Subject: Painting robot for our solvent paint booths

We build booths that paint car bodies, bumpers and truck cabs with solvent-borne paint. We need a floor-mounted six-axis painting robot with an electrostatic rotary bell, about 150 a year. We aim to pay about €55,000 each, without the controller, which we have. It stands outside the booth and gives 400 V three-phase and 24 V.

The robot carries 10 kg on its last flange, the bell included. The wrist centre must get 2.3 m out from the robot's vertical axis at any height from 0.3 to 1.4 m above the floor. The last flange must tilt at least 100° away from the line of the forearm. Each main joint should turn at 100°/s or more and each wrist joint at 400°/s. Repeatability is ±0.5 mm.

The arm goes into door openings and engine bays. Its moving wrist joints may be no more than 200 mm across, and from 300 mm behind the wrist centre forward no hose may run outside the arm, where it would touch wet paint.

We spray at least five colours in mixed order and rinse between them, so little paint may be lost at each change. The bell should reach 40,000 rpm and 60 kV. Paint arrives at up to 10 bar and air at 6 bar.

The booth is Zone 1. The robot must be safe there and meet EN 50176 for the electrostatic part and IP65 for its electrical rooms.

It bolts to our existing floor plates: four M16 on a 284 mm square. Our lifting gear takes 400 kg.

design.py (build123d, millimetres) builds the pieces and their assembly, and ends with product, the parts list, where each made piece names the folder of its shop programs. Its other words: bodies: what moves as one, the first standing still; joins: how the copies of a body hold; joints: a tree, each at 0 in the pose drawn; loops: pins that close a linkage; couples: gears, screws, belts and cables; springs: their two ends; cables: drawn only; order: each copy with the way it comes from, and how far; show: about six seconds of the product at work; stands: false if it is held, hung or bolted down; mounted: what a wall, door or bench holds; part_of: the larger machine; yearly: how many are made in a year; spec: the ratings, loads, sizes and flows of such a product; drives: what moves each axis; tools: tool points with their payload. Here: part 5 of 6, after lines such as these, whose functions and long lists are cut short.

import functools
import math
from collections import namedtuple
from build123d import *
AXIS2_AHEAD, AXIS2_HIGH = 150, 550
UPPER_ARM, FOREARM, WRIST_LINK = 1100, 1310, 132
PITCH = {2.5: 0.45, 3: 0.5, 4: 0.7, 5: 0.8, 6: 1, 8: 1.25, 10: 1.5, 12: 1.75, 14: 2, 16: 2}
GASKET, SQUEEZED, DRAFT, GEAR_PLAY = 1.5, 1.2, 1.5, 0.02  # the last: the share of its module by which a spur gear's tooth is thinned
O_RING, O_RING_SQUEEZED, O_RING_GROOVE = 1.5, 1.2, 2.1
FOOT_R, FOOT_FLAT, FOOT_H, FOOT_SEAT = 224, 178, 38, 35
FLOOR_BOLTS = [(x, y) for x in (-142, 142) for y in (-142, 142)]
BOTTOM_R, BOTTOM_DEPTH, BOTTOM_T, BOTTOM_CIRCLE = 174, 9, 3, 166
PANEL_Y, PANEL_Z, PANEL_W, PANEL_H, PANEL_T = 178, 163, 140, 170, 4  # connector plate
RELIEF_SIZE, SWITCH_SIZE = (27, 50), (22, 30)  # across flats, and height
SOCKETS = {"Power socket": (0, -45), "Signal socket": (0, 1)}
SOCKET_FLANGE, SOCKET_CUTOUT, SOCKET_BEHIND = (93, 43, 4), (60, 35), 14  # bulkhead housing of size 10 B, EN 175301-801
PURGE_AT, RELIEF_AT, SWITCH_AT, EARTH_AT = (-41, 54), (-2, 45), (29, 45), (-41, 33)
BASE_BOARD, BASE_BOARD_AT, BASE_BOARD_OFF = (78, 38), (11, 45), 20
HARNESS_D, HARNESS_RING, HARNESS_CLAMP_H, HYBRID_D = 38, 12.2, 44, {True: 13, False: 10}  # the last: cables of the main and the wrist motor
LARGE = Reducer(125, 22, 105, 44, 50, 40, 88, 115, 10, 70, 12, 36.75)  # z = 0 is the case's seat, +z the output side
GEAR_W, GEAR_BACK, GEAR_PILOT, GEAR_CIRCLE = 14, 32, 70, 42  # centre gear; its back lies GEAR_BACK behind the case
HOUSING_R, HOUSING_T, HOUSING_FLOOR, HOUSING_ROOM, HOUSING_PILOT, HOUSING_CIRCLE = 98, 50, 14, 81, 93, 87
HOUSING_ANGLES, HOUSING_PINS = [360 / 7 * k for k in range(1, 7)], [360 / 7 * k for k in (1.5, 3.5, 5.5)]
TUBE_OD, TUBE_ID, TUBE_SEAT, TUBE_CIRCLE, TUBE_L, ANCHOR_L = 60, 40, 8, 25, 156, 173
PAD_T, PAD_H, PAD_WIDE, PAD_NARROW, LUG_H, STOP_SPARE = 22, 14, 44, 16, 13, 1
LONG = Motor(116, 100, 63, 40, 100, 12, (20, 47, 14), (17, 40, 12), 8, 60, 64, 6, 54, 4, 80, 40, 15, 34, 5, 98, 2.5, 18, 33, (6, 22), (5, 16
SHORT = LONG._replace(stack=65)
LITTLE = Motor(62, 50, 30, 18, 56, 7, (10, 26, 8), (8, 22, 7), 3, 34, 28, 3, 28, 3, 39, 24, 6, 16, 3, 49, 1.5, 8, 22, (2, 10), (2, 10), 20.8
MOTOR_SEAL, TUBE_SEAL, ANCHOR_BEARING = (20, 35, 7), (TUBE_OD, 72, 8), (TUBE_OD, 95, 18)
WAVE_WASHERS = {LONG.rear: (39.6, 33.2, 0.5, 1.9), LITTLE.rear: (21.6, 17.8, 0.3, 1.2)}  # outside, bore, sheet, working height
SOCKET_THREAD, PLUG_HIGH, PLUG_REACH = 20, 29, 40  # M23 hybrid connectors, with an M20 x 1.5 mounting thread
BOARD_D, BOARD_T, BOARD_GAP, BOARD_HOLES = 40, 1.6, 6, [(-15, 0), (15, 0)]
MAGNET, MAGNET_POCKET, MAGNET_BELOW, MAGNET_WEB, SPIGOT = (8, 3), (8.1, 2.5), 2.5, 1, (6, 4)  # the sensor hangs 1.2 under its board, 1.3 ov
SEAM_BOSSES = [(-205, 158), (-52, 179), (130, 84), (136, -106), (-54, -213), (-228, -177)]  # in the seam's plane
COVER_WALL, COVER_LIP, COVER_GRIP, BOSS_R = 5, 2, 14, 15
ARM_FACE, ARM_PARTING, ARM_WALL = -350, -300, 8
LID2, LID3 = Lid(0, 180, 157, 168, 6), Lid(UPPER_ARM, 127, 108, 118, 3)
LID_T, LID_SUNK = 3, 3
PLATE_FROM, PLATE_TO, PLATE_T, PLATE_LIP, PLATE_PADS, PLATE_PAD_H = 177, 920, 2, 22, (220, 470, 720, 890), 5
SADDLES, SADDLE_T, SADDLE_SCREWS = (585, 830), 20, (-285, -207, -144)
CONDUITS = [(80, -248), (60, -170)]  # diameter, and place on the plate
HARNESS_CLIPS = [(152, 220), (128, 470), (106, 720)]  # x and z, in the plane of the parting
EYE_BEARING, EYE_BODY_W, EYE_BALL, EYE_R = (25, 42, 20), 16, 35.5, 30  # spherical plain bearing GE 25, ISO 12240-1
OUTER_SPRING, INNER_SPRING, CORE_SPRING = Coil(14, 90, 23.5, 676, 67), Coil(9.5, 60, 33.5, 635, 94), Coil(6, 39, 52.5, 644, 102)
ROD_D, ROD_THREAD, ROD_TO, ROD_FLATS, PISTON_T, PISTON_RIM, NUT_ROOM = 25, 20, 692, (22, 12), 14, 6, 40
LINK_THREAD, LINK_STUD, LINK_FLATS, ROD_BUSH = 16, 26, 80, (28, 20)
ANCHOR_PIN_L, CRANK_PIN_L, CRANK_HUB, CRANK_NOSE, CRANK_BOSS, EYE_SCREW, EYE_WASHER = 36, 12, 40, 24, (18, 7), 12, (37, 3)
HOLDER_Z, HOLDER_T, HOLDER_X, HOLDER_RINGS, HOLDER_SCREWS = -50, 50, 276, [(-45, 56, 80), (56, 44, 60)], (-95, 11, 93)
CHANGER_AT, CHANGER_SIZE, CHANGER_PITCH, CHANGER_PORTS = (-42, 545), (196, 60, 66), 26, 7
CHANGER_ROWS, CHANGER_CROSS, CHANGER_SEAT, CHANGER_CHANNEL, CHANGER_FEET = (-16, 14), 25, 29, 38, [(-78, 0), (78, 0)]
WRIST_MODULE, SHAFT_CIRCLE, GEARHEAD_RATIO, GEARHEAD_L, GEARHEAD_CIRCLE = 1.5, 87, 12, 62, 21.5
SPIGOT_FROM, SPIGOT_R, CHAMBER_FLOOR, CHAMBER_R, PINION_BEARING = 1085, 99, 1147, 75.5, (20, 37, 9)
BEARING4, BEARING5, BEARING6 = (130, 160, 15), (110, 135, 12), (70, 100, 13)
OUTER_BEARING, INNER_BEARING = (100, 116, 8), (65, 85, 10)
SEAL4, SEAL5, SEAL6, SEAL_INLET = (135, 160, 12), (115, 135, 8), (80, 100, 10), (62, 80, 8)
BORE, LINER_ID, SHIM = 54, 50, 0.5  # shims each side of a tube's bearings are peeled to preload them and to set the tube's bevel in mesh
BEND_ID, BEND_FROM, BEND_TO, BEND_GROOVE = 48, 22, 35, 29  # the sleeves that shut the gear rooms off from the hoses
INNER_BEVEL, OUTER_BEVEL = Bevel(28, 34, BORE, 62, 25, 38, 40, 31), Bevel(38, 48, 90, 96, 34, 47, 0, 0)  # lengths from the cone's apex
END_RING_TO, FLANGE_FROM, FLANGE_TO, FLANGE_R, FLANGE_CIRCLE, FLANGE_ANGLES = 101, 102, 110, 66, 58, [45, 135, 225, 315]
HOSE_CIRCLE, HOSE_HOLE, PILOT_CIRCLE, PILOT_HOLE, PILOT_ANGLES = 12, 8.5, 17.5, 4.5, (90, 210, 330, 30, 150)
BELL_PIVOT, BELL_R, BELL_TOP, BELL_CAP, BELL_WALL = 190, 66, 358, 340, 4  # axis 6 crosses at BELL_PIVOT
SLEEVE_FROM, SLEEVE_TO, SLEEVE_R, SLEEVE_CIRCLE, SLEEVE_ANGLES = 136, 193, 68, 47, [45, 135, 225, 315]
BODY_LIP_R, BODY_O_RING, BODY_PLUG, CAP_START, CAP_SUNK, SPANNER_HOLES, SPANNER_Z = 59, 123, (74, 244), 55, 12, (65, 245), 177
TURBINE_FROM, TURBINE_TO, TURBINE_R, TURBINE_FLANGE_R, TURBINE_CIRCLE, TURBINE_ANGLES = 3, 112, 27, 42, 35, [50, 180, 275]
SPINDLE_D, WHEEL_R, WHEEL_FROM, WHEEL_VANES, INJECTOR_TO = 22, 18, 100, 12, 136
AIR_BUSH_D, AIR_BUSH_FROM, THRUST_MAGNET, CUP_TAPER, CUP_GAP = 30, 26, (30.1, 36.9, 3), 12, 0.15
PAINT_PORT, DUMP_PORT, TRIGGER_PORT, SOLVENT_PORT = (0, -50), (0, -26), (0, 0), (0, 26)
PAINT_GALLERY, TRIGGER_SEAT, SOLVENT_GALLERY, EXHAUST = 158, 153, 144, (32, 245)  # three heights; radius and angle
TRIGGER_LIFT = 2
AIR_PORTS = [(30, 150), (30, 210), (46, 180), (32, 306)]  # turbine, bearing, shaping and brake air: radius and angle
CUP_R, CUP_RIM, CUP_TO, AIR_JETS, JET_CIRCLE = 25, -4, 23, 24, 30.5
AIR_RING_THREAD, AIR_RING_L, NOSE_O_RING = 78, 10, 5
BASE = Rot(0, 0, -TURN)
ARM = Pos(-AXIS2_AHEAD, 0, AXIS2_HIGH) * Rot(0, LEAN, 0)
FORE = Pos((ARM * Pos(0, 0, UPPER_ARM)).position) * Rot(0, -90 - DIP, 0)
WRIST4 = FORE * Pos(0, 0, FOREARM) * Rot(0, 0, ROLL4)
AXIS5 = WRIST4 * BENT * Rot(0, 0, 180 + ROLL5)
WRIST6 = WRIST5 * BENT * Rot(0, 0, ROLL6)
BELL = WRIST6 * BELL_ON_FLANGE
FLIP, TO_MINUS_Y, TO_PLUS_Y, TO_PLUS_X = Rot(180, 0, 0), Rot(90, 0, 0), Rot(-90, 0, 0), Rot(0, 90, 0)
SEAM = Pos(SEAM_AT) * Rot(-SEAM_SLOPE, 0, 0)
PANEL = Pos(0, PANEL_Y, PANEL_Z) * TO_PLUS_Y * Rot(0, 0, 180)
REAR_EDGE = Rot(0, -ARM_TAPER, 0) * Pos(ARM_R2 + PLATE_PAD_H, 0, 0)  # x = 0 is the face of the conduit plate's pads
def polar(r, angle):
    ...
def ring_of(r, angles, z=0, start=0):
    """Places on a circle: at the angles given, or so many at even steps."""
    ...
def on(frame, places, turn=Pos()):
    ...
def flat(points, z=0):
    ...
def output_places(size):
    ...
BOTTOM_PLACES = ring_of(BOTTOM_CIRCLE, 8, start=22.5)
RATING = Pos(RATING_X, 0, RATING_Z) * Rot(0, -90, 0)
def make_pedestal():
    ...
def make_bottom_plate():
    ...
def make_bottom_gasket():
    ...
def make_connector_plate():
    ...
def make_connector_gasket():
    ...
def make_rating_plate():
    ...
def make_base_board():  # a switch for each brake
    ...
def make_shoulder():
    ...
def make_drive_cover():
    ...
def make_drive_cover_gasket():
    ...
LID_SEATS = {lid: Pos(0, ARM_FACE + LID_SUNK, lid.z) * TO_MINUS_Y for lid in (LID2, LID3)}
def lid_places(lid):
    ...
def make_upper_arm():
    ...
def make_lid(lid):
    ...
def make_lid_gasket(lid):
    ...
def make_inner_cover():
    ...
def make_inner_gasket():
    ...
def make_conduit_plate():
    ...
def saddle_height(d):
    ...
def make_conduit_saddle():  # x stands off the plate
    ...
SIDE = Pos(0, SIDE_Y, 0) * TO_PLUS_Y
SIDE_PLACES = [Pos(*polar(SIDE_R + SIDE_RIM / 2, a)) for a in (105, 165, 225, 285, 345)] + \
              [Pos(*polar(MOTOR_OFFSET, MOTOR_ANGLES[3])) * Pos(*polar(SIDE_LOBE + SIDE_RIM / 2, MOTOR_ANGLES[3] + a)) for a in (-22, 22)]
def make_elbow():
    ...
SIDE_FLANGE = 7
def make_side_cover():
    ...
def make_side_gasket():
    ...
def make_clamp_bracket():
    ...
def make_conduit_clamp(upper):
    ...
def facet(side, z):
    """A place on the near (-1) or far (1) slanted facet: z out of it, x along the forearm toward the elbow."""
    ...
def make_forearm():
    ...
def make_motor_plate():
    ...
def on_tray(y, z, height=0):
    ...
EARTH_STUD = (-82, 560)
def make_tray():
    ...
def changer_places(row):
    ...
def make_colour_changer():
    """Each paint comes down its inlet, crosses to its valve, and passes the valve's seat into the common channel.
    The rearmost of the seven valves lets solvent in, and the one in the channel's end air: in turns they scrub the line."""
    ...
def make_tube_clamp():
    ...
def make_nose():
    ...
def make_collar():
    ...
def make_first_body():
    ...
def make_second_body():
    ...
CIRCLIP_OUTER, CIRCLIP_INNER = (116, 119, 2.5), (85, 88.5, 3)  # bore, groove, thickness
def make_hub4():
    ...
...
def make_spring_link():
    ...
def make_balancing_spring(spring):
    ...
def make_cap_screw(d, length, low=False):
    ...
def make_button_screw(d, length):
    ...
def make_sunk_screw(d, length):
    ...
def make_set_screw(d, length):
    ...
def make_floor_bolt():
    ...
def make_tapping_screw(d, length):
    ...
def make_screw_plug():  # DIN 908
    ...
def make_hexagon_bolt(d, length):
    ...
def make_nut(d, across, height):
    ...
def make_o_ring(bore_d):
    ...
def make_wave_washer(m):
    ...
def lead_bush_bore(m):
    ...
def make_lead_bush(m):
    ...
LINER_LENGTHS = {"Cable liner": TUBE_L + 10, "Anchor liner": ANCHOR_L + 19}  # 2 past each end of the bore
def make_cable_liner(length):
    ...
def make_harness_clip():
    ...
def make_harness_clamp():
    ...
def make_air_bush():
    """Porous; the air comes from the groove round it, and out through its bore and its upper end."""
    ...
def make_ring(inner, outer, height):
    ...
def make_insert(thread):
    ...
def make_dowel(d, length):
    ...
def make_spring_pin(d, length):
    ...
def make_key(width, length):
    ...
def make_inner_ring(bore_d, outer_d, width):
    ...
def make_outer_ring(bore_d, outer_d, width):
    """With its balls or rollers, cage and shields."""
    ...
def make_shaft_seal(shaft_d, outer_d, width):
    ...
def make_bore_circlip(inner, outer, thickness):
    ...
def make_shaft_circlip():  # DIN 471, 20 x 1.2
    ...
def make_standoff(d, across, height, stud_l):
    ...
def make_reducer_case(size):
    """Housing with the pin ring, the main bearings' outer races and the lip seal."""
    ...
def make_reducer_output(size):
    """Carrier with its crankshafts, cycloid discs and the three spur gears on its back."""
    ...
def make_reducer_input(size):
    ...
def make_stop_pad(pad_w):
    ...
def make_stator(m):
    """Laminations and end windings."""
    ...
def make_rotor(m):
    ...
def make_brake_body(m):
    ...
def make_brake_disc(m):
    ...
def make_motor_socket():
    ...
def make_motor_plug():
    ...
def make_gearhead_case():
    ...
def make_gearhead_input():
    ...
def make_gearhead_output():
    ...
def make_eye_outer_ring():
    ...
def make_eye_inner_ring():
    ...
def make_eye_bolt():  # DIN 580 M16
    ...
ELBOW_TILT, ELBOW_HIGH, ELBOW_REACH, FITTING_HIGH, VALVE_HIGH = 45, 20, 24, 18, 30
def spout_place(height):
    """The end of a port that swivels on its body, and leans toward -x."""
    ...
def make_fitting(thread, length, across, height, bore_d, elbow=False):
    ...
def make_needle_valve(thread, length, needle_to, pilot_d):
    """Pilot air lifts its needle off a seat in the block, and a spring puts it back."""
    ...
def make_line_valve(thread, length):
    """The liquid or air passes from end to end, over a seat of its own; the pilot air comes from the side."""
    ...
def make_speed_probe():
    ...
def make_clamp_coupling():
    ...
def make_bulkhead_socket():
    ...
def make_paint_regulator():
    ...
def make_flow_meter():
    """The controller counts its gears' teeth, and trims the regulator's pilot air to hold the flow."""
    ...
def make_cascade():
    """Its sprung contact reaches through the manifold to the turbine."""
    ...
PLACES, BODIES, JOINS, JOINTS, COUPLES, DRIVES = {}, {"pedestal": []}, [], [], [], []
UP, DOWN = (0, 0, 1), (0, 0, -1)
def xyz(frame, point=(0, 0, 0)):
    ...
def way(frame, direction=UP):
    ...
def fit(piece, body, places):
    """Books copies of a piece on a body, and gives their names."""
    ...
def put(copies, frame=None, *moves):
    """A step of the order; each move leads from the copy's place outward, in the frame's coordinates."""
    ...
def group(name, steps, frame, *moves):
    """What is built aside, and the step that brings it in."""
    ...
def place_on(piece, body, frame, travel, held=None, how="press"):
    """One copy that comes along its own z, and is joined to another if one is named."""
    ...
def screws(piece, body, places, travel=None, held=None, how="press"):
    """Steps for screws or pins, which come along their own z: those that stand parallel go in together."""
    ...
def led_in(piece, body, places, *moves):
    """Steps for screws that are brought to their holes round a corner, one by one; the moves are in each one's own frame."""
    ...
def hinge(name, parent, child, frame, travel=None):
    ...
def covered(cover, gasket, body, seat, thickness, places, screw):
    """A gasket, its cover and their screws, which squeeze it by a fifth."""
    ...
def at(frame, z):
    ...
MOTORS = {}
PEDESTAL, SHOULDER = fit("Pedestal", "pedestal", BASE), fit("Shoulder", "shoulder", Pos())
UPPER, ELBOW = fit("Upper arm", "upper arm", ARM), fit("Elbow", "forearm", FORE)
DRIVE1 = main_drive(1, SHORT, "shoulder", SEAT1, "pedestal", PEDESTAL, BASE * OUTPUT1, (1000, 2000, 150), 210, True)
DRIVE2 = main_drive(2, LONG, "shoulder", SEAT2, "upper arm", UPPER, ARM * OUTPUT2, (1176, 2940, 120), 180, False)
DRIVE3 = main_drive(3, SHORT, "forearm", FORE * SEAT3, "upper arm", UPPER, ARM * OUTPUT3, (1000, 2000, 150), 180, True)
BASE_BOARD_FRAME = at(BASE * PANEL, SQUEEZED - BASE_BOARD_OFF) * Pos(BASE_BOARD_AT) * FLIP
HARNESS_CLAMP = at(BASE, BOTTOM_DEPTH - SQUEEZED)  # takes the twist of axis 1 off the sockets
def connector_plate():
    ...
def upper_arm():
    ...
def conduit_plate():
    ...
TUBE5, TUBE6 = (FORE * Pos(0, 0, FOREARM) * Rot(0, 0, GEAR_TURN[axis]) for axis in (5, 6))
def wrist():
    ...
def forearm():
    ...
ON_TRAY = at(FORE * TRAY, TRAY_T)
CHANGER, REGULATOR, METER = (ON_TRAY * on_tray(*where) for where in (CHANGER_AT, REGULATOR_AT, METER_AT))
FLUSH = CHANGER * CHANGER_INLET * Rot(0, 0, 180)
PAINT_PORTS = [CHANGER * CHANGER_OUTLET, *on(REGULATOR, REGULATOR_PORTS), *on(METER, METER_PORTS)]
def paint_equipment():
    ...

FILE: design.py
def atomizer():
    body, bell = "tool flange", "bell"
    shell, manifold = fit("Atomizer body", body, BELL), fit("Manifold", body, BELL)
    housing, rotor, cup = fit("Turbine housing", body, BELL), fit("Turbine rotor", bell, BELL), fit("Bell cup", bell, BELL)
    top = at(BELL, SLEEVE_TO)
    valves = [put(manifold), place_on("Injector", body, BELL, -30)[1], place_on("Speed probe", body, BELL * PROBE, 90)[1], *screws("Plastic plug M6x12", body, on(BELL, PLUG_PLACES, Pos(0, 0, -0.5)), 14),
              place_on("Trigger valve", body, top * Pos(TRIGGER_PORT), 42)[1], *screws("Line valve", body, on(top, flat([DUMP_PORT, SOLVENT_PORT])), 26),
              *screws("Long fitting", body, on(top, [*air_places(0), Pos(PAINT_PORT)]), 22), place_on("High-voltage cascade", body, top * Pos(CASCADE_AT), 90)[1],
              place_on("O-ring 9x1.5", body, at(BELL * BEARING_O_RING, -O_RING_SQUEEZED / 2), 5)[1]]
    turbine = [put(housing), place_on("Air bush", body, BELL, 90, housing, "glue")[1], place_on("Thrust magnet", body, at(BELL, MAGNET_FLOOR), 20, housing, "glue")[1],
               put(rotor, BELL, (0, 0, 105)), {"put": [fit("O-ring 51x1.5", body, at(BELL, NOSE_O_RING + O_RING_GROOVE / 2))], "in_place": "opened"}]
    magnet, magnet_in = place_on("Cup magnet", bell, at(BELL, CUP_TO - CUP_GAP - 3), 8, cup, "glue")
    JOINS.append([magnet, rotor, "magnet"])
    shroud = fit("Shroud", body, BELL)
    inserts = [step for thread, places in INSERT_PLACES.items() for step in screws(f"Insert M{thread}", body, on(BELL, places), 15, shell, "glue")]
    steps = [put(shell), *inserts, *screws(f"O-ring {BODY_O_RING}x1.5", body, on(BELL, BODY_FACES, Pos(0, 0, -O_RING_SQUEEZED / 2)), 5),
             *screws("Plastic screw M6x8", body, [BELL * BODY_PLUG_PLACE]), *group("manifold", valves, BELL, (0, 0, -135)),
             *screws("Plastic screw M5x50", body, on(at(BELL, SLEEVE_TO - MANIFOLD_GRIP), ring_of(SLEEVE_CIRCLE, SLEEVE_ANGLES), FLIP), 95),
             *group("turbine", turbine, BELL, (0, 0, -110)),
             *screws("Cap screw M4x25", body, on(at(BELL, TURBINE_TO - 16), ring_of(TURBINE_CIRCLE, TURBINE_ANGLES), FLIP)),
             *group("cup", [put(cup), magnet_in, place_on("Distributor", bell, BELL, -20, cup)[1]], BELL, (0, 0, -25)),
             *group("shroud", [put(shroud), place_on("Air ring", body, BELL, -15)[1]], BELL, (0, 0, -120)), place_on("Shroud ring", body, BELL, -145)[1]]
    hinge("bell", body, bell, at(BELL, WHEEL_FROM))
    DRIVES.append({"joint": "bell", "by": [housing, rotor], "rated": 0.05, "peak": 0.1, "speed": 45000 * 6})
    return [place_on("Adapter", body, WRIST6, 15)[1], *screws("Cap screw M5x10", body, on(WRIST6, ring_of(FLANGE_CIRCLE, FLANGE_ANGLES, BOSS_FROM - ADAPTER_SUNK)), 40),
            *group("atomizer", steps, WRIST6, (0, 0, 30)), *screws("Countersunk screw M5x16", body, on(WRIST6, BOSS_SCREWS), 30),
            place_on("Atomizer cap", body, BELL, 10)[1], *screws("Plastic screw M4x16", body, on(at(BELL, BELL_TOP - CAP_SUNK), CAP_SCREWS), 30)]


ORDER = [
    put(PEDESTAL), *DRIVE1.hub, place_on("Rating plate", "pedestal", BASE * RATING, 10, PEDESTAL, "glue")[1],
    *group("shoulder", [put(SHOULDER), *DRIVE1.reducer, *DRIVE2.reducer, *group("housing 1", DRIVE1.housing, Pos(), (0, 0, 165), (0, 250, 250)), *DRIVE1.fixing,
                        *group("housing 2", DRIVE2.housing, Pos(), (0, 195, 0), (0, 250, 250)), *DRIVE2.fixing,
                        *group("motor 1", DRIVE1.motor, Pos(), (0, 0, 165), (0, 250, 250)), *DRIVE1.motor_screws,
                        *group("motor 2", DRIVE2.motor, Pos(), (0, 195, 0), (0, 250, 250)), *DRIVE2.motor_screws], Pos(), (0, 0, 80)),
    *DRIVE1.bolts, *upper_arm(), *forearm(), *wrist(),
    *covered("Bottom plate", "Bottom gasket", "pedestal", at(BASE, BOTTOM_DEPTH) * FLIP, BOTTOM_T, BOTTOM_PLACES, "Button screw M6x12"), *connector_plate(),
    *covered("Drive cover", "Drive cover gasket", "shoulder", SEAM, COVER_GRIP, flat(SEAM_BOSSES), "Cap screw M6x25"),
    *covered("Shoulder cover", "Shoulder cover gasket", "upper arm", ARM * LID_SEATS[LID2], LID_T, lid_places(LID2), "Button screw M6x12"),
    *covered("Elbow cover", "Elbow cover gasket", "upper arm", ARM * LID_SEATS[LID3], LID_T, lid_places(LID3), "Button screw M6x12"),
    *covered("Side cover", "Side gasket", "forearm", FORE * SIDE, SIDE_FLANGE - 1, SIDE_PLACES, "Button screw M6x16"),
    *conduit_plate(), *paint_equipment(), *atomizer(),
    *led_in("Floor bolt", "pedestal", [BASE * Pos(x, y, FOOT_SEAT) * Rot(0, 0, math.degrees(math.atan2(y, x))) for x, y in FLOOR_BOLTS], (0, 0, 45), (300, 0, 0))]


# ================================================================ cables and hoses
def run(body, frame, *points):
    """Points of a cable's way on one body; six numbers give a direction too."""
    return [(body, Vector(xyz(frame, p[:3])), Vector(way(frame, p[3:])).normalized() if p[3:] else None) for p in points]


def smooth(path):
    """A point without a direction takes that of the arc through its neighbours."""
    def heading(k):
        steps = [b[1] - a[1] for a, b in zip(path[max(k - 1, 0):k + 1], path[max(k, 1):k + 2])]
        return sum((step / step.length ** 2 for step in steps), Vector()).normalized()
    return [(body, p, t or heading(k)) for k, (body, p, t) in enumerate(path)]


def strand(path, frame, x, y):
    """One of a bundle: it starts at x, y of the frame beside the way, and keeps that place round the bends."""
    path, aside, points = smooth(path), Vector(way(frame, (x, y, 0))), []
    for (_, _, before), (body, p, t) in zip([path[0], *path], path):
        if before.cross(t).length > 1e-4:
            aside = aside.rotate(Axis((0, 0, 0), before.cross(t)), before.get_angle(t))
        points.append((body, p + aside, t))
    return points


def cable(d, finish, path):
    return {"d": d, "finish": finish, "through": [[body, [round(v, 2) for v in p], [round(v, 4) for v in t]] for body, p, t in smooth(path)]}


HARNESS_TURN = 0


def harness():
    """A hybrid cable for each motor and the purge tube, from the connector plate through the three hollow reducers."""
    inside = at(BASE * PANEL, SQUEEZED)
    power, signal = (at(inside, -SOCKET_BEHIND) * Pos(where) for where in SOCKETS.values())
    low = (run("pedestal", HARNESS_CLAMP, (0, 12, HARNESS_CLAMP_H, 0, -1, 0), (0, -12, HARNESS_CLAMP_H, 0, -1, 0)) + run("pedestal", BASE, (0, -72, 112, *UP), (0, 0, 250, *UP)))
    trunk = (run("pedestal", power, (0, 0, 0, *DOWN)) + low
             + run("shoulder", Pos(), (0, 0, 425, *UP), (-12, 8, 488), (-62, 16, 540), (-122, -8, 551), (-AXIS2_AHEAD, -84, AXIS2_HIGH, 0, -1, 0), (-AXIS2_AHEAD, -278, AXIS2_HIGH, 0, -1, 0))
             + run("upper arm", ARM, (0, -325, -52, *DOWN), (40, -318, -130), (125, -304, -105), (160, -300, -10), *[(x, ARM_PARTING, z, *UP) for x, z in HARNESS_CLIPS],
                   (78, -292, 890), (22, -308, 985), (0, -316, UPPER_ARM - 58, *UP))
             + run("forearm", FORE, (0, -258, 0, 0, 1, 0), (0, -88, 0, 0, 1, 0)))
    strands = {axis: strand(trunk, power, *polar(HARNESS_RING, HARNESS_TURN + 60 * k)) for k, axis in enumerate((1, 4, 2, 5, 3, 6))}
    last = {1: strands[1][:6] + run("shoulder", Pos(), (2, -34, 510), (14, -72, 595, *UP)),
            2: strands[2][:6] + run("shoulder", Pos(), (-15, 34, 492), (-70, 125, 535), (-150, 174, 549)),
            3: strands[3] + run("forearm", FORE, (-4, 10, 6), (0, 85, 0, 0, 1, 0)),
            4: strands[4] + run("forearm", FORE, (-6, -42, -26), (-8, -20, -74)),
            5: strands[5] + run("forearm", FORE, (-2, -40, -8), (-4, 0, -52, *DOWN)),
            6: strands[6] + run("forearm", FORE, (-2, -36, -48, 0, 0.3, -1))}
    cables = []
    for axis, (m, body, frame, plug) in MOTORS.items():
        z, lead = stations(m), frame * Rot(0, 0, LEAD_ANGLE)
        wire, past_board = 2 if m.sealed else 1.1, max(m.lead_at, 21.6)
        phases = run(body, lead, (0, 0, z.top - 5, *DOWN), (9, 0, z.top - 10, 1, 0, 0), (past_board, 0, z.board - 2 * wire * m.sealed, *DOWN), (m.lead_at, 0, z.brake + 4, *DOWN),
                     (m.lead_at, 0, z.stack_to + m.overhang, *DOWN))
        brake = run(body, lead * Rot(0, 0, 180), (3, 0, z.top - 5, *DOWN), (12, 0, z.top - 10, 1, 0, 0), (21.3, 0, z.board + 1, *DOWN), (18.5, 0, z.board - BOARD_GAP, *DOWN))
        cables += [cable(HYBRID_D[m.sealed], "#e07018 rubber", last[axis] + run(body, plug, (PLUG_REACH, 0, PLUG_HIGH, -1, 0, 0))),
                   *[cable(wire, f"{colour} rubber", strand(phases, lead, *polar(0.58 * wire, 120 * k))) for k, colour in enumerate(("brown", "black", "grey"))],
                   *[cable(1.2, f"{colour} rubber", strand(brake, lead, 0, y)) for colour, y in (("red", 0.7), ("blue", -0.7))],
                   cable(2, "grey rubber", run(body, frame, (0, 3, z.top - 5, *DOWN), (0, 6, z.board + BOARD_T, *DOWN)))]
    for where, (across, height), lane in ((SWITCH_AT, SWITCH_SIZE, 72), (RELIEF_AT, RELIEF_SIZE, 82)):  # one cable from each switch, along the floor to the purge unit
        cables.append(cable(5, "#7ab4e6 rubber", run("pedestal", at(inside, PANEL_T), (where[0] + across / 2 - 0.3, where[1], height - 9, 1, 0, 0), (lane, 0, height + 4, 0, -1, 0.3))
                            + run("pedestal", BASE, (-lane, FOOT_R + 90, 3, 0, 1, 0), (-lane, FOOT_R + 140, 3, 0, 1, 0))))
    board = at(BASE_BOARD_FRAME, BOARD_T)
    return cables + [  # the hybrid cables are opened behind the power socket: their encoder wires go on to the signal socket, their brake pairs to the base board
        cable(6, "blue plastic", run("pedestal", inside, (*PURGE_AT, -4, *DOWN), (-34, 10, -70)) + strand(trunk, power, 0, 0)[1:] + run("forearm", FORE, (8, -40, 25), (20, -10, 90))),
        cable(7, "grey rubber", run("pedestal", signal, (-22, 0, 0, *DOWN), (-23, -23, -26)) + run("pedestal", power, (-24, 0, 0, *UP))),
        cable(6, "grey rubber", run("pedestal", signal, (10, 0, 0, *DOWN), (10, 26, -38)) + run("pedestal", board, (0, -11, 0, *DOWN))),
        cable(7, "grey rubber", run("pedestal", board, (10, 11, 0, *UP)) + run("pedestal", inside, (23, -5, -62)) + run("pedestal", power, (24, 0, 0, *UP))),
        cable(4, "#b8c81e rubber", run("pedestal", power, (-20, 12, 0, *DOWN), (-32, 45, -30)) + run("pedestal", inside, (*EARTH_AT, -12, *UP)))]


def conduits():
    """The two corrugated conduits: from the booth's floor up the arm's rear edge and over the elbow."""
    floor = [[(440, 520, 41), (432, 190, 41), (392, -70, 41), (312, -180, 84), (256, -252, 220), (244, -252, 380), (262, -248, 550)],
             [(190, 520, 31), (225, 250, 31), (262, 20, 33), (246, -125, 115), (230, -172, 280), (228, -170, 450)]]
    arches = [[(-170, -222, -110), (-50, -150, -200), (70, -78, -210), (170, -52, -200), (248, -45, -146)], [(-195, -110, -80), (-80, -30, -195), (60, 30, -215), (170, 52, -200), (248, 56, -146)]]
    cables = []
    for (d, y), low, arch, (end, _, _) in zip(CONDUITS, floor, arches, HOLDER_RINGS):
        saddles = [(PLATE_T + saddle_height(d), y, z + side * SADDLE_T, *UP) for z in SADDLES for side in (-1, 1)]
        cables.append(cable(d, "black plastic", run("pedestal", Pos(), *low[:3]) + run("shoulder", Pos(), *low[3:]) + run("upper arm", ARM * REAR_EDGE, *saddles)
                            + run("forearm", FORE, *arch, (HOLDER_X, end, HOLDER_Z - HOLDER_T / 2, *UP), (HOLDER_X, end, HOLDER_Z + 17, *UP))))
    return cables


def spout(body, frame, height):
    """The end of a tube in a leaning port."""
    return run(body, frame * spout_place(height), (0, 0, 0, *DOWN))


def paint_lines():
    """Six paints, the solvent and the pilot air of their valves, fanned out to the colour changer."""
    cables = []
    for row, height in enumerate((ELBOW_HIGH, VALVE_HIGH)):
        for k, place in enumerate(changer_places(row)):
            u, v, y = 6.5 * (k - 3), 9 * row - 4.5, CHANGER_AT[0] + CHANGER_ROWS[row]
            way_down = [(HOLDER_X + u, HOLDER_RINGS[0][0] + v, HOLDER_Z, *UP), (263 + 0.8 * u, -42 + v, 52), (236 + u, -40 + 1.4 * v, 167), (195 + 1.1 * u, y + 2, 284 + 0.7 * u),
                        (138 + 9 * row + 0.3 * u, y, 425 + 2.5 * u)]
            cables.append(cable(8, "#f2f0e6 plastic", run("forearm", FORE, *way_down) + spout("forearm", CHANGER * place, height)))
    return cables


BLUE, WRAP, EARTH = "#1468d2 plastic", "#b4c8f0 plastic", "#c8d21e rubber"
TIES = [(50, 273, -44, -8), (30, 288, 46, 28), (28, 284, -4, 84)]  # cable ties: the bundle's size and place
BUNDLES = [[(284, 0, 58), (279, -10, 200), (262, -10, 310), (228, -10, 407), (172, -10, 532), (128, -14, 655), (108, -34, 745)],
           [(290, 45, 34), (301, 25, 147), (301, 20, 244), (280, 20, 341), (232, 25, 440), (222, 22, 510), (250, 10, 570), (232, 10, 612), (165, 8, 664), (118, -12, 730)]]


def atomizer_lines():
    """Paint, solvent, dump, four airs, the pilot air of three valves, the cascade's lead and the speed probe's fibre: through the bay, under the white clamp and through the wrist."""
    turbine, bearing_air, shaping, brake = ((*polar(*port), SLEEVE_TO + FITTING_HIGH) for port in AIR_PORTS)
    ends = [(*PAINT_PORT, SLEEVE_TO + FITTING_HIGH), shaping, bearing_air, (*DUMP_PORT, SLEEVE_TO + VALVE_HIGH + 12), brake, (*SOLVENT_PORT, SLEEVE_TO + VALVE_HIGH + 12), turbine]
    tails = [run("tool flange", BELL, *[(-14, -22, 280), (x - 2, y, 250)] * (x > 1), (x, y, z, *DOWN)) for x, y, z in ends]
    tails += [spout("tool flange", BELL * Pos(*port, SLEEVE_TO), height) for port, height in ((DUMP_PORT, VALVE_HIGH - 6), (SOLVENT_PORT, VALVE_HIGH - 6), (TRIGGER_PORT, VALVE_HIGH))]
    (x, y), top = CASCADE_AT, SLEEVE_TO + CASCADE_L - 6
    tails += [run("tool flange", BELL, (x - 30, y, top + 20), (x - 13, y, top + 22), (x, y, top, *DOWN)), run("tool flange", BELL * PROBE, (-24, 0, 74), (0, 0, 45, *DOWN), (0, 0, FITTING_HIGH, *DOWN))]
    guides = [(0, 0), *(polar(HOSE_CIRCLE, angle) for angle in range(0, 360, 60)), *(polar(PILOT_CIRCLE, angle) for angle in PILOT_ANGLES)]
    lanes = [(-22, 0), (-13, 1), (-13, 0), (-4, 0), (5, 0), (5, 1), (-4, 1), (12, 0), (12, 0.6), (-21, 0.9), (17, 0), (17, 0.6)]
    wrist_way = (run("forearm", FORE, (0, 0, SPIGOT_FROM + 10, *UP), (0, 0, SPIGOT_FROM + 65, *UP)) + run("first wrist body", WRIST4, (0, 0, -BEND_FROM - 6, *UP))
                 + run("second wrist body", AXIS5, (0, 0, BEND_FROM + 6, *UP), (0, 0, WRIST_LINK - BEND_FROM - 6, *UP)) + run("tool flange", WRIST6, (0, 0, BEND_FROM + 6, *UP)))
    cables = [cable(42, "black plastic", wrist_way + run("tool flange", WRIST6, (0, 0, FLANGE_TO - 12, *UP)))]  # a braided sleeve takes the rubbing
    for k, (tail, hole, (across, layer)) in enumerate(zip(tails, guides, lanes)):
        if k:
            start = (HOLDER_X, HOLDER_RINGS[1][0], HOLDER_Z, *UP)
            head = strand(run("forearm", FORE, start, *[(h + 3 * (k % 7 - 3) * (a < 450), *rest, a) for h, *rest, a in BUNDLES[k % 2]]), FORE, *polar(5.5, 60 * k))
        else:
            head = run("forearm", PAINT_PORTS[-1], (0, 0, FITTING_HIGH, *UP)) + run("forearm", FORE, (108, -46, 775))
        window = [point for a, height in ((825, 8), (872, 1), (975, -32)) for point in run("forearm", FORE * facet(-1, a), (0, across, height + 9 * layer))]
        duct = (run("tool flange", WRIST6, (-hole[0], -hole[1], FLANGE_TO - 10, *UP), (-hole[0], -hole[1], BOSS_FROM + 6, *UP))
                + run("tool flange", BELL, (-74, -hole[1], BOSS_MEETS + 6 - 0.5 * hole[0])))
        cables.append(cable(8 if k < len(ends) else 4, BLUE if k else "#f2f0e6 plastic", head + window + strand(wrist_way, TUBE6 * Rot(0, 0, 180), *hole) + duct + tail))
    start = lambda x, y: run("forearm", FORE, (HOLDER_X + x, HOLDER_RINGS[1][0] + y, HOLDER_Z, *UP))
    loops = [run("forearm", out, (0, 0, FITTING_HIGH, *UP)) + run("forearm", FORE, bow) + run("forearm", back, (0, 0, FITTING_HIGH, *DOWN))
             for out, back, bow in zip(PAINT_PORTS[::2], PAINT_PORTS[1::2], ((-3, 35, 648, *UP), (25, 51, 720, *UP)))]
    ties = [cable(d, "white plastic", run("forearm", FORE, (x, y, z, *UP), (x, y, z + 5, *UP))) for d, x, y, z in TIES]
    return cables + ties + [
        cable(26, WRAP, run("forearm", FORE, *BUNDLES[0][3:])), cable(26, WRAP, run("forearm", FORE, *BUNDLES[1][5:])), *[cable(8, "#f2f0e6 plastic", loop) for loop in loops],
        cable(8, BLUE, start(-14, 0) + run("forearm", FORE, (250, 45, 150), (190, 45, 340), (110, 45, 430), (55, 35, 380), (55, 5, 270), (52, -45, 245), (30, -52, 315))
              + run("forearm", FLUSH, (0, 0, VALVE_HIGH + 12, *DOWN))),  # the air that scrubs the line, and its valve's pilot
        cable(4, BLUE, start(-14, 8) + run("forearm", FORE, (248, 52, 150), (188, 50, 340), (118, 25, 425), (72, -8, 398), (48, -26, 386)) + spout("forearm", FLUSH, VALVE_HIGH - 6)),
        cable(8, BLUE, start(0, 15) + run("forearm", FORE, (288, 50, 150), (268, 40, 330), (200, 35, 480), (130, 40, 620), (85, 15, 700)) + run("forearm", METER, (-8, -14, 84, 0.5, 0.3, -1))),  # the meter's fibre in its tube
        cable(8, BLUE, run("forearm", FORE, (HOLDER_X + 28, HOLDER_RINGS[0][0], HOLDER_Z, *UP), (HOLDER_X + 48, HOLDER_RINGS[0][0], 75))),  # a spare line, plugged
        cable(4, "#f2f0e6 plastic", start(12, 8) + run("forearm", FORE, (292, 40, 200), (250, 35, 420), (180, 32, 580), (158, 30, 680), (152, 30, 750), (126, 22, 772), (98, -10, 745))
              + run("forearm", REGULATOR, (23, 0, 100, -1, 0, 0))),
        cable(5, EARTH, run("forearm", FORE, (HOLDER_X - 28, HOLDER_RINGS[0][0], HOLDER_Z, *UP), (225, -50, 150), (175, -78, 276), (112, -92, 335), (62, -104, 410), (42, -106, 510),
                            (44, -96, 568), (66, -88, 572), (66, -86, 540), (20, -84, 535)) + run("forearm", ON_TRAY * on_tray(*EARTH_STUD), (0, 0, 13, *DOWN))),
        cable(4, "#14644b rubber", start(14, -8) + run("forearm", FORE, (300, 20, 200), (296, 10, 370), (290, 5, 440), (225, 10, 505), (140, 15, 570)) + run("forearm", CHANGER, (60, -27, CHANGER_SIZE[2], *DOWN)))]


# ================================================================ the assembly
def copies(piece, shape):
    return [place * shape for place in PLACES[piece]]


if __name__ == "__main__":
    assembly = Compound(children=[
        *copies("Pedestal", make_pedestal()),  # Pedestal
        *copies("Shoulder", make_shoulder()),  # Shoulder
        *copies("Upper arm", make_upper_arm()),  # Upper arm

        *copies("Elbow", make_elbow()),  # Elbow
        *copies("Large reducer case", make_reducer_case(LARGE)),  # Large reducer case
        *copies("Large reducer output", make_reducer_output(LARGE)),  # Large reducer output
        *copies("Large reducer input", make_reducer_input(LARGE)),  # Large reducer input
        *copies("Centre gear", make_centre_gear()),  # Centre gear
        *copies("Large stop block", make_stop_block(PAD_WIDE)),  # Large stop block
        *copies("Stop pad", make_stop_pad(PAD_WIDE)),  # Stop pad
        *copies("Short motor housing", make_motor_housing(SHORT)),  # Short motor housing
        *copies("Short motor shaft", make_motor_shaft(SHORT)),  # Short motor shaft
        *copies("Main motor shield", make_motor_shield(LONG)),  # Main motor shield
        *copies("Short stator", make_stator(SHORT)),  # Short stator
        *copies("Short rotor", make_rotor(SHORT)),  # Short rotor
        *copies("Main brake body", make_brake_body(LONG)),  # Main brake body
        *copies("Main brake disc", make_brake_disc(LONG)),  # Main brake disc
        *copies("Main lead bush", make_lead_bush(LONG)),  # Main lead bush
        *copies("Magnet holder", make_magnet_holder()),  # Magnet holder
        *copies("Encoder magnet", make_ring(0, *MAGNET)),  # Encoder magnet
        *copies("Encoder board", make_encoder_board()),  # Encoder board
        *copies("Main motor cap", make_motor_cap(LONG)),  # Main motor cap
        *copies("Motor socket", make_motor_socket()),  # Motor socket
        *copies("Motor plug", make_motor_plug()),  # Motor plug
        *copies("Motor pinion", make_motor_pinion()),  # Motor pinion
        *copies("Gear housing", make_gear_housing()),  # Gear housing
        *copies("Cable tube", make_centre_tube(TUBE_L)),  # Cable tube
        *copies("Cable liner", make_cable_liner(LINER_LENGTHS["Cable liner"])),  # Cable liner
        *copies("Long motor housing", make_motor_housing(LONG)),  # Long motor housing
        *copies("Long motor shaft", make_motor_shaft(LONG)),  # Long motor shaft
        *copies("Long stator", make_stator(LONG)),  # Long stator
        *copies("Long rotor", make_rotor(LONG)),  # Long rotor
        *copies("Anchor tube", make_centre_tube(ANCHOR_L)),  # Anchor tube
        *copies("Anchor liner", make_cable_liner(LINER_LENGTHS["Anchor liner"])),  # Anchor liner
        *copies("Small stop block", make_stop_block(PAD_NARROW)),  # Small stop block
        *copies("Small stop pad", make_stop_pad(PAD_NARROW)),  # Small stop pad
        *copies("Rating plate", make_rating_plate()),  # Rating plate
        *copies("Spring tube", make_spring_tube()),  # Spring tube
        *copies("Spring rod", make_spring_rod()),  # Spring rod
        *copies("Front cap", make_front_cap()),  # Front cap
        *copies("Rod bush", make_ring(ROD_D + 0.05, *ROD_BUSH)),  # Rod bush
        *copies("Core balancing spring", make_balancing_spring(CORE_SPRING)),  # Core balancing spring
        *copies("Inner balancing spring", make_balancing_spring(INNER_SPRING)),  # Inner balancing spring
        *copies("Balancing spring", make_balancing_spring(OUTER_SPRING)),  # Balancing spring
        *copies("Spring seat", make_spring_seat()),  # Spring seat
        *copies("Rear cap", make_rear_cap()),  # Rear cap
        *copies("Eye bearing outer ring", make_eye_outer_ring()),  # Eye bearing outer ring
        *copies("Eye bearing inner ring", make_eye_inner_ring()),  # Eye bearing inner ring
        *copies("Anchor pin", make_anchor_pin()),  # Anchor pin
        *copies("Spring link", make_spring_link()),  # Spring link
        *copies("Crank", make_crank()),  # Crank
        *copies("Crank pin", make_crank_pin()),  # Crank pin
        *copies("Harness clip", make_harness_clip()),  # Harness clip
        *copies("Inner gasket", make_inner_gasket()),  # Inner gasket
        *copies("Inner cover", make_inner_cover()),  # Inner cover
        *copies("Motor plate", make_motor_plate()),  # Motor plate
        *copies("Wrist motor housing", make_motor_housing(LITTLE)),  # Wrist motor housing
        *copies("Wrist motor shaft", make_motor_shaft(LITTLE)),  # Wrist motor shaft
        *copies("Wrist motor shield", make_motor_shield(LITTLE)),  # Wrist motor shield
        *copies("Wrist stator", make_stator(LITTLE)),  # Wrist stator
        *copies("Wrist rotor", make_rotor(LITTLE)),  # Wrist rotor
        *copies("Wrist brake body", make_brake_body(LITTLE)),  # Wrist brake body
        *copies("Wrist brake disc", make_brake_disc(LITTLE)),  # Wrist brake disc
        *copies("Wrist lead bush", make_lead_bush(LITTLE)),  # Wrist lead bush
        *copies("Wrist motor cap", make_motor_cap(LITTLE)),  # Wrist motor cap
        *copies("Gearhead case", make_gearhead_case()),  # Gearhead case
        *copies("Gearhead input", make_gearhead_input()),  # Gearhead input
        *copies("Gearhead output", make_gearhead_output()),  # Gearhead output
        *copies("Drive tube", make_drive_tube()),  # Drive tube
        *copies("Coupling", make_coupling()),  # Coupling
        *copies("Shaft stub", make_shaft_stub()),  # Shaft stub
        *copies("Clamp coupling", make_clamp_coupling()),  # Clamp coupling
        *copies("Forearm", make_forearm()),  # Forearm
        *copies("First wrist body", make_first_body()),  # First wrist body
        *copies("Second wrist body", make_second_body()),  # Second wrist body
        *copies("Axis 4 hub", make_hub4()),  # Axis 4 hub
        *copies("Axis 5 hub", make_hub5()),  # Axis 5 hub
        *copies("Tool flange", make_tool_flange()),  # Tool flange
        *copies("Axis 5 tube", make_tube5()),  # Axis 5 tube
        *copies("Axis 6 tube", make_tube6()),  # Axis 6 tube
        *copies("Middle tube", make_middle_tube()),  # Middle tube
        *copies("Nose", make_nose()),  # Nose
        *copies("Collar", make_collar()),  # Collar
        *copies("End ring", make_end_ring()),  # End ring
        *copies("Inner bevel", make_bevel(INNER_BEVEL)),  # Inner bevel
        *copies("Bearing spacer", make_bearing_spacer()),  # Bearing spacer
        *copies("Seam ring", make_seam_ring()),  # Seam ring
        *copies("Outer bevel", make_bevel(OUTER_BEVEL)),  # Outer bevel
        *copies("Axis 4 gear", make_hollow_gear(4)),  # Axis 4 gear
        *copies("Axis 5 gear", make_hollow_gear(5)),  # Axis 5 gear
        *copies("Axis 6 gear", make_hollow_gear(6)),  # Axis 6 gear
        *copies("Hose liner", make_hose_liner()),  # Hose liner
        *copies("Guide ring", make_guide_ring()),  # Guide ring
        *copies("Bend sleeve", make_bend_sleeve()),  # Bend sleeve
        *copies("Axis 6 pinion", make_pinion_shaft(6)),  # Axis 6 pinion
        *copies("Axis 5 pinion", make_pinion_shaft(5)),  # Axis 5 pinion
        *copies("Axis 4 pinion", make_pinion_shaft(4)),  # Axis 4 pinion
        *copies("Connector plate", make_connector_plate()),  # Connector plate
        *copies("Power socket", make_bulkhead_socket()),  # Power socket
        *copies("Signal socket", make_bulkhead_socket()),  # Signal socket
        *copies("Harness clamp", make_harness_clamp()),  # Harness clamp
        *copies("Purge inlet", make_fitting(12, 8, 17, FITTING_HIGH, 4)),  # Purge inlet
        *copies("Relief valve", make_fitting(20, 8, *RELIEF_SIZE, 14)),  # Relief valve
        *copies("Pressure switch", make_fitting(12, 8, *SWITCH_SIZE, 2)),  # Pressure switch
        *copies("Base board", make_base_board()),  # Base board
        *copies("Connector gasket", make_connector_gasket()),  # Connector gasket
        *copies("Bottom gasket", make_bottom_gasket()),  # Bottom gasket
        *copies("Bottom plate", make_bottom_plate()),  # Bottom plate
        *copies("Drive cover gasket", make_drive_cover_gasket()),  # Drive cover gasket
        *copies("Drive cover", make_drive_cover()),  # Drive cover
        *copies("Shoulder cover gasket", make_lid_gasket(LID2)),  # Shoulder cover gasket
        *copies("Shoulder cover", make_lid(LID2)),  # Shoulder cover
        *copies("Elbow cover gasket", make_lid_gasket(LID3)),  # Elbow cover gasket
        *copies("Elbow cover", make_lid(LID3)),  # Elbow cover
        *copies("Side gasket", make_side_gasket()),  # Side gasket
        *copies("Side cover", make_side_cover()),  # Side cover
        *copies("Conduit plate", make_conduit_plate()),  # Conduit plate
        *copies("Conduit saddle", make_conduit_saddle()),  # Conduit saddle
        *copies("Tray", make_tray()),  # Tray
        *copies("Colour changer", make_colour_changer()),  # Colour changer
        *copies("Push-in fitting", make_fitting(10, 10, 14, FITTING_HIGH, 5)),  # Push-in fitting
        *copies("Flush valve", make_line_valve(10, 10)),  # Flush valve
        *copies("Colour valve", make_needle_valve(14, 14, CHANGER_SEAT, 8)),  # Colour valve
        *copies("Paint elbow", make_fitting(10, 10, 14, ELBOW_HIGH, 4, elbow=True)),  # Paint elbow
        *copies("Paint regulator", make_paint_regulator()),  # Paint regulator
        *copies("Flow meter", make_flow_meter()),  # Flow meter
        *copies("Tube clamp", make_tube_clamp()),  # Tube clamp
        *copies("Clamp bracket", make_clamp_bracket()),  # Clamp bracket
        *copies("Conduit clamp base", make_conduit_clamp(upper=False)),  # Conduit clamp base
        *copies("Conduit clamp cap", make_conduit_clamp(upper=True)),  # Conduit clamp cap
        *copies("Atomizer body", make_atomizer_body()),  # Atomizer body
        *copies("Manifold", make_manifold()),  # Manifold
        *copies("Turbine housing", make_turbine_housing()),  # Turbine housing
        *copies("Turbine rotor", make_turbine_rotor()),  # Turbine rotor
        *copies("Bell cup", make_bell_cup()),  # Bell cup
        *copies("Injector", make_injector()),  # Injector
        *copies("Insert M4", make_insert(4)),  # Insert M4
        *copies("Insert M5", make_insert(5)),  # Insert M5
        *copies("Insert M6", make_insert(6)),  # Insert M6
        *copies("Trigger valve", make_needle_valve(12, 24, SLEEVE_TO - TRIGGER_SEAT - TRIGGER_LIFT, 4)),  # Trigger valve
        *copies("Line valve", make_line_valve(12, 24)),  # Line valve
        *copies("Speed probe", make_speed_probe()),  # Speed probe
        *copies("Long fitting", make_fitting(10, 20, 14, FITTING_HIGH, 5)),  # Long fitting
        *copies("High-voltage cascade", make_cascade()),  # High-voltage cascade
        *copies("Air bush", make_air_bush()),  # Air bush
        *copies("Thrust magnet", make_ring(*THRUST_MAGNET)),  # Thrust magnet
        *copies("Cup magnet", make_ring(16.1, 21.95, 3)),  # Cup magnet
        *copies("Shroud", make_shroud()),  # Shroud
        *copies("Distributor", make_distributor()),  # Distributor
        *copies("Air ring", make_air_ring()),  # Air ring
        *copies("Shroud ring", make_shroud_ring()),  # Shroud ring
        *copies("Adapter", make_adapter()),  # Adapter
        *copies("Atomizer cap", make_atomizer_cap()),  # Atomizer cap
        *copies("Anchor bearing inner ring", make_inner_ring(*ANCHOR_BEARING)),  # Anchor bearing inner ring
        *copies("Anchor bearing outer ring", make_outer_ring(*ANCHOR_BEARING)),  # Anchor bearing outer ring
        *copies("Axis 4 bearing inner ring", make_inner_ring(*BEARING4)),  # Axis 4 bearing inner ring
        *copies("Axis 4 bearing outer ring", make_outer_ring(*BEARING4)),  # Axis 4 bearing outer ring
        *copies("Axis 4 seal", make_shaft_seal(*SEAL4)),  # Axis 4 seal
        *copies("Axis 5 bearing inner ring", make_inner_ring(*BEARING5)),  # Axis 5 bearing inner ring
        *copies("Axis 5 bearing outer ring", make_outer_ring(*BEARING5)),  # Axis 5 bearing outer ring
        *copies("Axis 5 seal", make_shaft_seal(*SEAL5)),  # Axis 5 seal
        *copies("Axis 6 bearing inner ring", make_inner_ring(*BEARING6)),  # Axis 6 bearing inner ring
        *copies("Axis 6 bearing outer ring", make_outer_ring(*BEARING6)),  # Axis 6 bearing outer ring
        *copies("Axis 6 seal", make_shaft_seal(*SEAL6)),  # Axis 6 seal
        *copies("Bearing 6000 inner ring", make_inner_ring(*LITTLE.front)),  # Bearing 6000 inner ring
        *copies("Bearing 6000 outer ring", make_outer_ring(*LITTLE.front)),  # Bearing 6000 outer ring
        *copies("Bearing 608 inner ring", make_inner_ring(*LITTLE.rear)),  # Bearing 608 inner ring
        *copies("Bearing 608 outer ring", make_outer_ring(*LITTLE.rear)),  # Bearing 608 outer ring
        *copies("Bearing 6203 inner ring", make_inner_ring(*LONG.rear)),  # Bearing 6203 inner ring
        *copies("Bearing 6203 outer ring", make_outer_ring(*LONG.rear)),  # Bearing 6203 outer ring
        *copies("Bearing 6204 inner ring", make_inner_ring(*LONG.front)),  # Bearing 6204 inner ring
        *copies("Bearing 6204 outer ring", make_outer_ring(*LONG.front)),  # Bearing 6204 outer ring
        *copies("Bearing 6904 inner ring", make_inner_ring(*PINION_BEARING)),  # Bearing 6904 inner ring
        *copies("Bearing 6904 outer ring", make_outer_ring(*PINION_BEARING)),  # Bearing 6904 outer ring
        *copies("Inlet seal", make_shaft_seal(*SEAL_INLET)),  # Inlet seal
        *copies("Inner tube bearing inner ring", make_inner_ring(*INNER_BEARING)),  # Inner tube bearing inner ring
        *copies("Inner tube bearing outer ring", make_outer_ring(*INNER_BEARING)),  # Inner tube bearing outer ring
        *copies("Motor shaft seal", make_shaft_seal(*MOTOR_SEAL)),  # Motor shaft seal
        *copies("Outer tube bearing inner ring", make_inner_ring(*OUTER_BEARING)),  # Outer tube bearing inner ring
        *copies("Outer tube bearing outer ring", make_outer_ring(*OUTER_BEARING)),  # Outer tube bearing outer ring
        *copies("Tube seal", make_shaft_seal(*TUBE_SEAL)),  # Tube seal
        *copies("Button screw M2.5x6", make_button_screw(2.5, 6)),  # Button screw M2.5x6
        *copies("Button screw M6x12", make_button_screw(6, 12)),  # Button screw M6x12
        *copies("Button screw M6x16", make_button_screw(6, 16)),  # Button screw M6x16
        *copies("Button screw M8x12", make_button_screw(8, 12)),  # Button screw M8x12
        *copies("Cap screw M10x35", make_cap_screw(10, 35)),  # Cap screw M10x35
        *copies("Cap screw M12x16", make_cap_screw(12, 16)),  # Cap screw M12x16
        *copies("Cap screw M12x45", make_cap_screw(12, 45)),  # Cap screw M12x45
        *copies("Cap screw M3x12", make_cap_screw(3, 12)),  # Cap screw M3x12
        *copies("Cap screw M3x16", make_cap_screw(3, 16)),  # Cap screw M3x16
        *copies("Cap screw M3x30", make_cap_screw(3, 30)),  # Cap screw M3x30
        *copies("Cap screw M3x6", make_cap_screw(3, 6)),  # Cap screw M3x6
        *copies("Cap screw M4x20", make_cap_screw(4, 20)),  # Cap screw M4x20
        *copies("Cap screw M4x25", make_cap_screw(4, 25)),  # Cap screw M4x25
        *copies("Cap screw M4x8", make_cap_screw(4, 8)),  # Cap screw M4x8
        *copies("Cap screw M5x10", make_cap_screw(5, 10)),  # Cap screw M5x10
        *copies("Cap screw M5x12", make_cap_screw(5, 12)),  # Cap screw M5x12
        *copies("Cap screw M5x16", make_cap_screw(5, 16)),  # Cap screw M5x16
        *copies("Cap screw M5x20", make_cap_screw(5, 20)),  # Cap screw M5x20
        *copies("Cap screw M5x50", make_cap_screw(5, 50)),  # Cap screw M5x50
        *copies("Cap screw M5x90", make_cap_screw(5, 90)),  # Cap screw M5x90
        *copies("Cap screw M6x16", make_cap_screw(6, 16)),  # Cap screw M6x16
        *copies("Cap screw M6x20", make_cap_screw(6, 20)),  # Cap screw M6x20
        *copies("Cap screw M6x25", make_cap_screw(6, 25)),  # Cap screw M6x25
        *copies("Cap screw M6x35", make_cap_screw(6, 35)),  # Cap screw M6x35
        *copies("Cap screw M8x50", make_cap_screw(8, 50)),  # Cap screw M8x50
        *copies("Circlip 116", make_bore_circlip(109, *CIRCLIP_OUTER[1:])),  # Circlip 116
        *copies("Circlip 20", make_shaft_circlip()),  # Circlip 20
        *copies("Circlip 85", make_bore_circlip(76, *CIRCLIP_INNER[1:])),  # Circlip 85
        *copies("Countersunk screw M4x12", make_sunk_screw(4, 12)),  # Countersunk screw M4x12
        *copies("Countersunk screw M5x16", make_sunk_screw(5, 16)),  # Countersunk screw M5x16
        *copies("Dowel 5x14", make_dowel(5, 14)),  # Dowel 5x14
        *copies("Dowel 6x20", make_dowel(6, 20)),  # Dowel 6x20
        *copies("Dowel 6x30", make_dowel(6, 30)),  # Dowel 6x30
        *copies("Eye bolt", make_eye_bolt()),  # Eye bolt
        *copies("Floor bolt", make_floor_bolt()),  # Floor bolt
        *copies("Hardened dowel 6x20", make_dowel(6, 20)),  # Hardened dowel 6x20
        *copies("Hexagon bolt M10x35", make_hexagon_bolt(10, 35)),  # Hexagon bolt M10x35
        *copies("Hexagon bolt M8x12", make_hexagon_bolt(8, 12)),  # Hexagon bolt M8x12
        *copies("Hexagon bolt M8x16", make_hexagon_bolt(8, 16)),  # Hexagon bolt M8x16
        *copies("Key 2x2x10", make_key(2, 10)),  # Key 2x2x10
        *copies("Key 4x4x10", make_key(4, 10)),  # Key 4x4x10
        *copies("Key 5x5x10", make_key(5, 10)),  # Key 5x5x10
        *copies("Key 5x5x16", make_key(5, 16)),  # Key 5x5x16
        *copies("Key 6x6x22", make_key(6, 22)),  # Key 6x6x22
        *copies("Large washer M12", make_ring(13, *EYE_WASHER)),  # Large washer M12
        *copies("Large washer M6", make_ring(6.6, 22, 2)),  # Large washer M6
        *copies("Low screw M10x40", make_cap_screw(10, 40, low=True)),  # Low screw M10x40
        *copies("Main wave washer", make_wave_washer(LONG)),  # Main wave washer
        *copies("Nut M5", make_nut(5, 8, 4.7)),  # Nut M5
        *copies("Nut M6", make_nut(6, 10, 5.2)),  # Nut M6
        *copies("O-ring 123x1.5", make_o_ring(BODY_O_RING)),  # O-ring 123x1.5
        *copies("O-ring 51x1.5", make_o_ring(51.6)),  # O-ring 51x1.5
        *copies("O-ring 9x1.5", make_o_ring(9)),  # O-ring 9x1.5
        *copies("Plastic plug M6x12", make_set_screw(6, 12)),  # Plastic plug M6x12
        *copies("Plastic screw M4x16", make_cap_screw(4, 16)),  # Plastic screw M4x16
        *copies("Plastic screw M5x50", make_cap_screw(5, 50)),  # Plastic screw M5x50
        *copies("Plastic screw M6x8", make_button_screw(6, 8)),  # Plastic screw M6x8
        *copies("Screw plug", make_screw_plug()),  # Screw plug
        *copies("Set screw M5x6", make_set_screw(5, 6)),  # Set screw M5x6
        *copies("Set screw M8x10", make_set_screw(8, 10)),  # Set screw M8x10
        *copies("Shim 116", make_ring(111, OUTER_BEARING[1] - 0.1, SHIM)),  # Shim 116
        *copies("Shim 85", make_ring(79, INNER_BEARING[1] - 0.1, SHIM)),  # Shim 85
        *copies("Spring pin 4x6", make_spring_pin(4, 6)),  # Spring pin 4x6
        *copies("Stainless plug M10x10", make_set_screw(10, 10)),  # Stainless plug M10x10
        *copies("Stainless plug M5x6", make_set_screw(5, 6)),  # Stainless plug M5x6
        *copies("Standoff M2.5x6", make_standoff(2.5, 5, 6, 4)),  # Standoff M2.5x6
        *copies("Standoff M3x20", make_standoff(3, 5.5, BASE_BOARD_OFF, 4)),  # Standoff M3x20
        *copies("Tapping screw 4.8x13", make_tapping_screw(4.8, 13)),  # Tapping screw 4.8x13
        *copies("Thin nut M20", make_nut(ROD_THREAD, 30, 10)),  # Thin nut M20
        *copies("Washer M10", make_ring(10.5, 20, 2)),  # Washer M10
        *copies("Washer M8", make_ring(8.4, 16, 1.6)),  # Washer M8
        *copies("Wrist wave washer", make_wave_washer(LITTLE)),  # Wrist wave washer
    ])

# ================================================================ the product
ORANGE, WHITE, BLACK = "#d8440c paint", "#f0f0ec paint", "black plastic"
MADE = [
    ("ductile iron", ORANGE, "Pedestal"),
    ("aluminium A356", ORANGE, "Shoulder, Drive cover, Upper arm, Elbow, Side cover, Forearm"),
    ("aluminium A356", WHITE, "First wrist body, Second wrist body"),
    ("aluminium 6061-T6", ORANGE, "Nose, Motor plate"),
    ("aluminium 6061-T6", WHITE, "Collar, Seam ring, End ring"),
    ("aluminium 5052-H32", ORANGE, "Shoulder cover, Elbow cover, Inner cover"),
    ("aluminium 5052-H32", "aluminium", "Rating plate, Bottom plate"),
    ("stainless steel 304", "stainless steel", "Connector plate, Conduit plate, Clamp bracket, Tray"),
    ("rubber NBR", "black rubber", "Bottom gasket, Connector gasket, Drive cover gasket, Shoulder cover gasket, Elbow cover gasket, Inner gasket, Side gasket"),
    ("aluminium 6061-T6", "aluminium", "Gear housing, Cable tube, Long motor housing, Short motor housing, Wrist motor housing, Main motor shield, Wrist motor shield, "
                                       "Main motor cap, Wrist motor cap, Shroud, Air ring, Turbine housing, Magnet holder"),
    ("aluminium 6061-T6", "black anodised", "Adapter"),
    ("aluminium 7075-T6", "aluminium", "Bell cup, Front cap"),
    ("case-hardening steel 16MnCr5", "steel", "Centre gear, Motor pinion, Axis 4 gear, Axis 5 gear, Axis 6 gear, Axis 4 pinion, Axis 5 pinion, Axis 6 pinion, Inner bevel, Outer bevel"),
    ("steel C45", "steel", "Long motor shaft, Short motor shaft, Wrist motor shaft, Anchor tube, Spring seat, Axis 5 tube, Axis 6 tube, Middle tube, Bearing spacer, "
                           "Large stop block, Small stop block, Rear cap"),
    ("alloy steel 42CrMo4", "steel", "Crank, Spring link, Crank pin, Anchor pin"),
    ("hardened shaft steel", "ground steel", "Spring rod"),
    ("steel C45", WHITE, "Axis 4 hub, Axis 5 hub, Tool flange"),
    ("structural steel S355", "steel", "Spring tube"),
    ("mild steel S235", "steel", "Drive tube, Coupling, Shaft stub"),
    ("spring steel", "blackened steel", "Balancing spring, Inner balancing spring, Core balancing spring"),
    ("stainless steel 316", "stainless steel", "Colour changer, Injector, Distributor"),
    ("stainless steel 420", "stainless steel", "Turbine rotor"),
    ("acetal (POM)", BLACK, "Atomizer cap, Manifold, Shroud ring, Conduit clamp base, Conduit clamp cap, Conduit saddle"),
    ("acetal (POM)", "white plastic", "Tube clamp, Guide ring"),
    ("PTFE", "white plastic", "Hose liner"),
    ("PA12", BLACK, "Atomizer body"),
    ("PA12", "white plastic", "Bend sleeve"),
    ("FR4", "green plastic", "Encoder board, Base board")]
STANDARD = {"Cap screw": "ISO4762", "Button screw": "ISO7380", "Countersunk screw": "ISO10642", "Set screw": "ISO4026", "Hexagon bolt": "ISO4017",
            "Tapping screw": "TAPPING", "Dowel": "ISO2338", "Nut": "ISO4032", "Washer": "ISO7089"}


def male(d, z0, z1, pitch=None):
    return [{"male": True, "d": d, "pitch": pitch or PITCH[d], "from": [0, 0, z0], "to": [0, 0, z1]}]


def female(d, places, depth, pitch=None):
    return [{"male": False, "d": d, "pitch": pitch or PITCH[d], "from": xyz(place), "to": xyz(at(place, -depth))} for place in places]


def bought(name, grams=None, finish="steel", material="steel", threads=None):
    return {"bought": name, "finish": finish, "material": material, **({"grams": grams} if grams else {}), **({"threads": threads} if threads else {})}


def reducer_pieces(piece, size, name, grams):
    rear, face = -size.rear, -size.rear + GEAR_W - GEAR_BACK
    return {f"{piece} case": bought(name, 0.45 * grams, threads=female(5, on(Pos(0, 0, rear), ring_of(HOUSING_CIRCLE, HOUSING_ANGLES), FLIP), 11)),
            f"{piece} output": bought(name, 0.5 * grams, threads=female(10, on(Pos(0, 0, size.face), output_places(size)), 17)),
            f"{piece} input": bought(name, 0.05 * grams, threads=female(5, on(Pos(), gear_screw_places(face), FLIP), 8.5))}


def motor_pieces(length, m, rating, grams):
    name = f"frameless servo motor {m.stator} x {m.stack}, 400 V, {rating}"
    return {f"{length} stator": bought(name, 0.75 * grams, "copper"), f"{length} rotor": bought(name, 0.25 * grams)}


def motor_fittings(size, m, torque, grams):
    brake, (outer, inner, sheet, _) = f"permanent-magnet holding brake {torque} N m, 24 V, bore {m.brake_bore}", WAVE_WASHERS[m.rear]
    return {f"{size} brake body": bought(brake, 0.9 * grams, "blackened steel", threads=female(2.5, flat(BOARD_HOLES, m.brake_l), 6)), f"{size} brake disc": bought(brake, 0.1 * grams),
            f"{size} wave washer": {**bought(f"wave washer for ball bearings {outer} x {inner} x {sheet}", None, "blackened steel", "spring steel"), "flexible": True},
            f"{size} lead bush": bought(f"insulating grommet bush {m.lead_d} x {lead_bush_bore(m):g}, nylon", None, "white plastic", "PA6")}


def wetted(name, thread, length, pitch=None):
    return bought(name, None, "stainless steel", "stainless steel", male(thread, 0, -length, pitch))


def insulating(name, thread, length, pitch=None, finish=BLACK, material="PEEK"):
    """For the atomizer, where loose metal would take a charge."""
    return bought(name, None, finish, material, male(thread, 0, -length, pitch))


def named(kind, size):
    return f"{kind} {' x '.join(map(str, size))}"


BEARINGS = {"Bearing 6204": "BEARING 6204", "Bearing 6203": "BEARING 6203", "Bearing 6000": "BEARING 6000", "Bearing 608": "BEARING 608",
            "Bearing 6904": named("sealed ball bearing 6904-2RS,", PINION_BEARING), "Anchor bearing": named("cylindrical roller bearing NU 1012,", ANCHOR_BEARING),
            "Outer tube bearing": named("thin section bearing", OUTER_BEARING), "Inner tube bearing": named("thin section bearing", INNER_BEARING),
            **{f"Axis {axis} bearing": named("crossed roller bearing", size) for axis, size in ((4, BEARING4), (5, BEARING5), (6, BEARING6))}}
SEALS = {"Motor shaft seal": MOTOR_SEAL, "Tube seal": TUBE_SEAL, "Axis 4 seal": SEAL4, "Axis 5 seal": SEAL5, "Axis 6 seal": SEAL6, "Inlet seal": SEAL_INLET}
GEARHEAD, BALL_JOINT = f"planetary gearbox 50, {GEARHEAD_RATIO} to 1, 25 N m", named("spherical plain bearing GE 25, PTFE lined, 51 kN,", EYE_BEARING)
PIECES = {
    **{name: {"folder": name.lower().replace(" ", "_"), "material": material, "finish": finish} for material, finish, names in MADE for name in names.split(", ")},
    **{name: {"bought": f"{STANDARD[kind]} {size}"} for name in PLACES for kind, _, size in [name.rpartition(" ")] if kind in STANDARD},
    **{f"{name} {side} ring": bought(kind, None, "ground steel", "bearing steel") for name, kind in BEARINGS.items() for side in ("inner", "outer")},
    **{name: bought(named("rotary shaft seal FKM", size), None, "black rubber", "rubber FKM") for name, size in SEALS.items()},
    **{name: bought(f"parallel key DIN6885 A {name[4:]}") for name in PLACES if name.startswith("Key")},
    **{name: bought(f"slotted spring pin ISO 8752 {name[11:]}, heavy duty", None, "blackened steel", "spring steel") for name in PLACES if name.startswith("Spring pin")},
    **reducer_pieces("Large reducer", LARGE, f"hollow cycloidal reducer, {LARGE.ratio} to 1, 1176 N m, tilting moment 3920 N m", 19500),
    **motor_pieces("Long", LONG, "3 kW, 12.7 N m at standstill", 5200), **motor_pieces("Short", SHORT, "2 kW, 8.2 N m at standstill", 3600),
    **motor_pieces("Wrist", LITTLE, "0.5 kW, 1.4 N m at standstill", 720), **motor_fittings("Main", LONG, 18, 1100), **motor_fittings("Wrist", LITTLE, 1.5, 170),
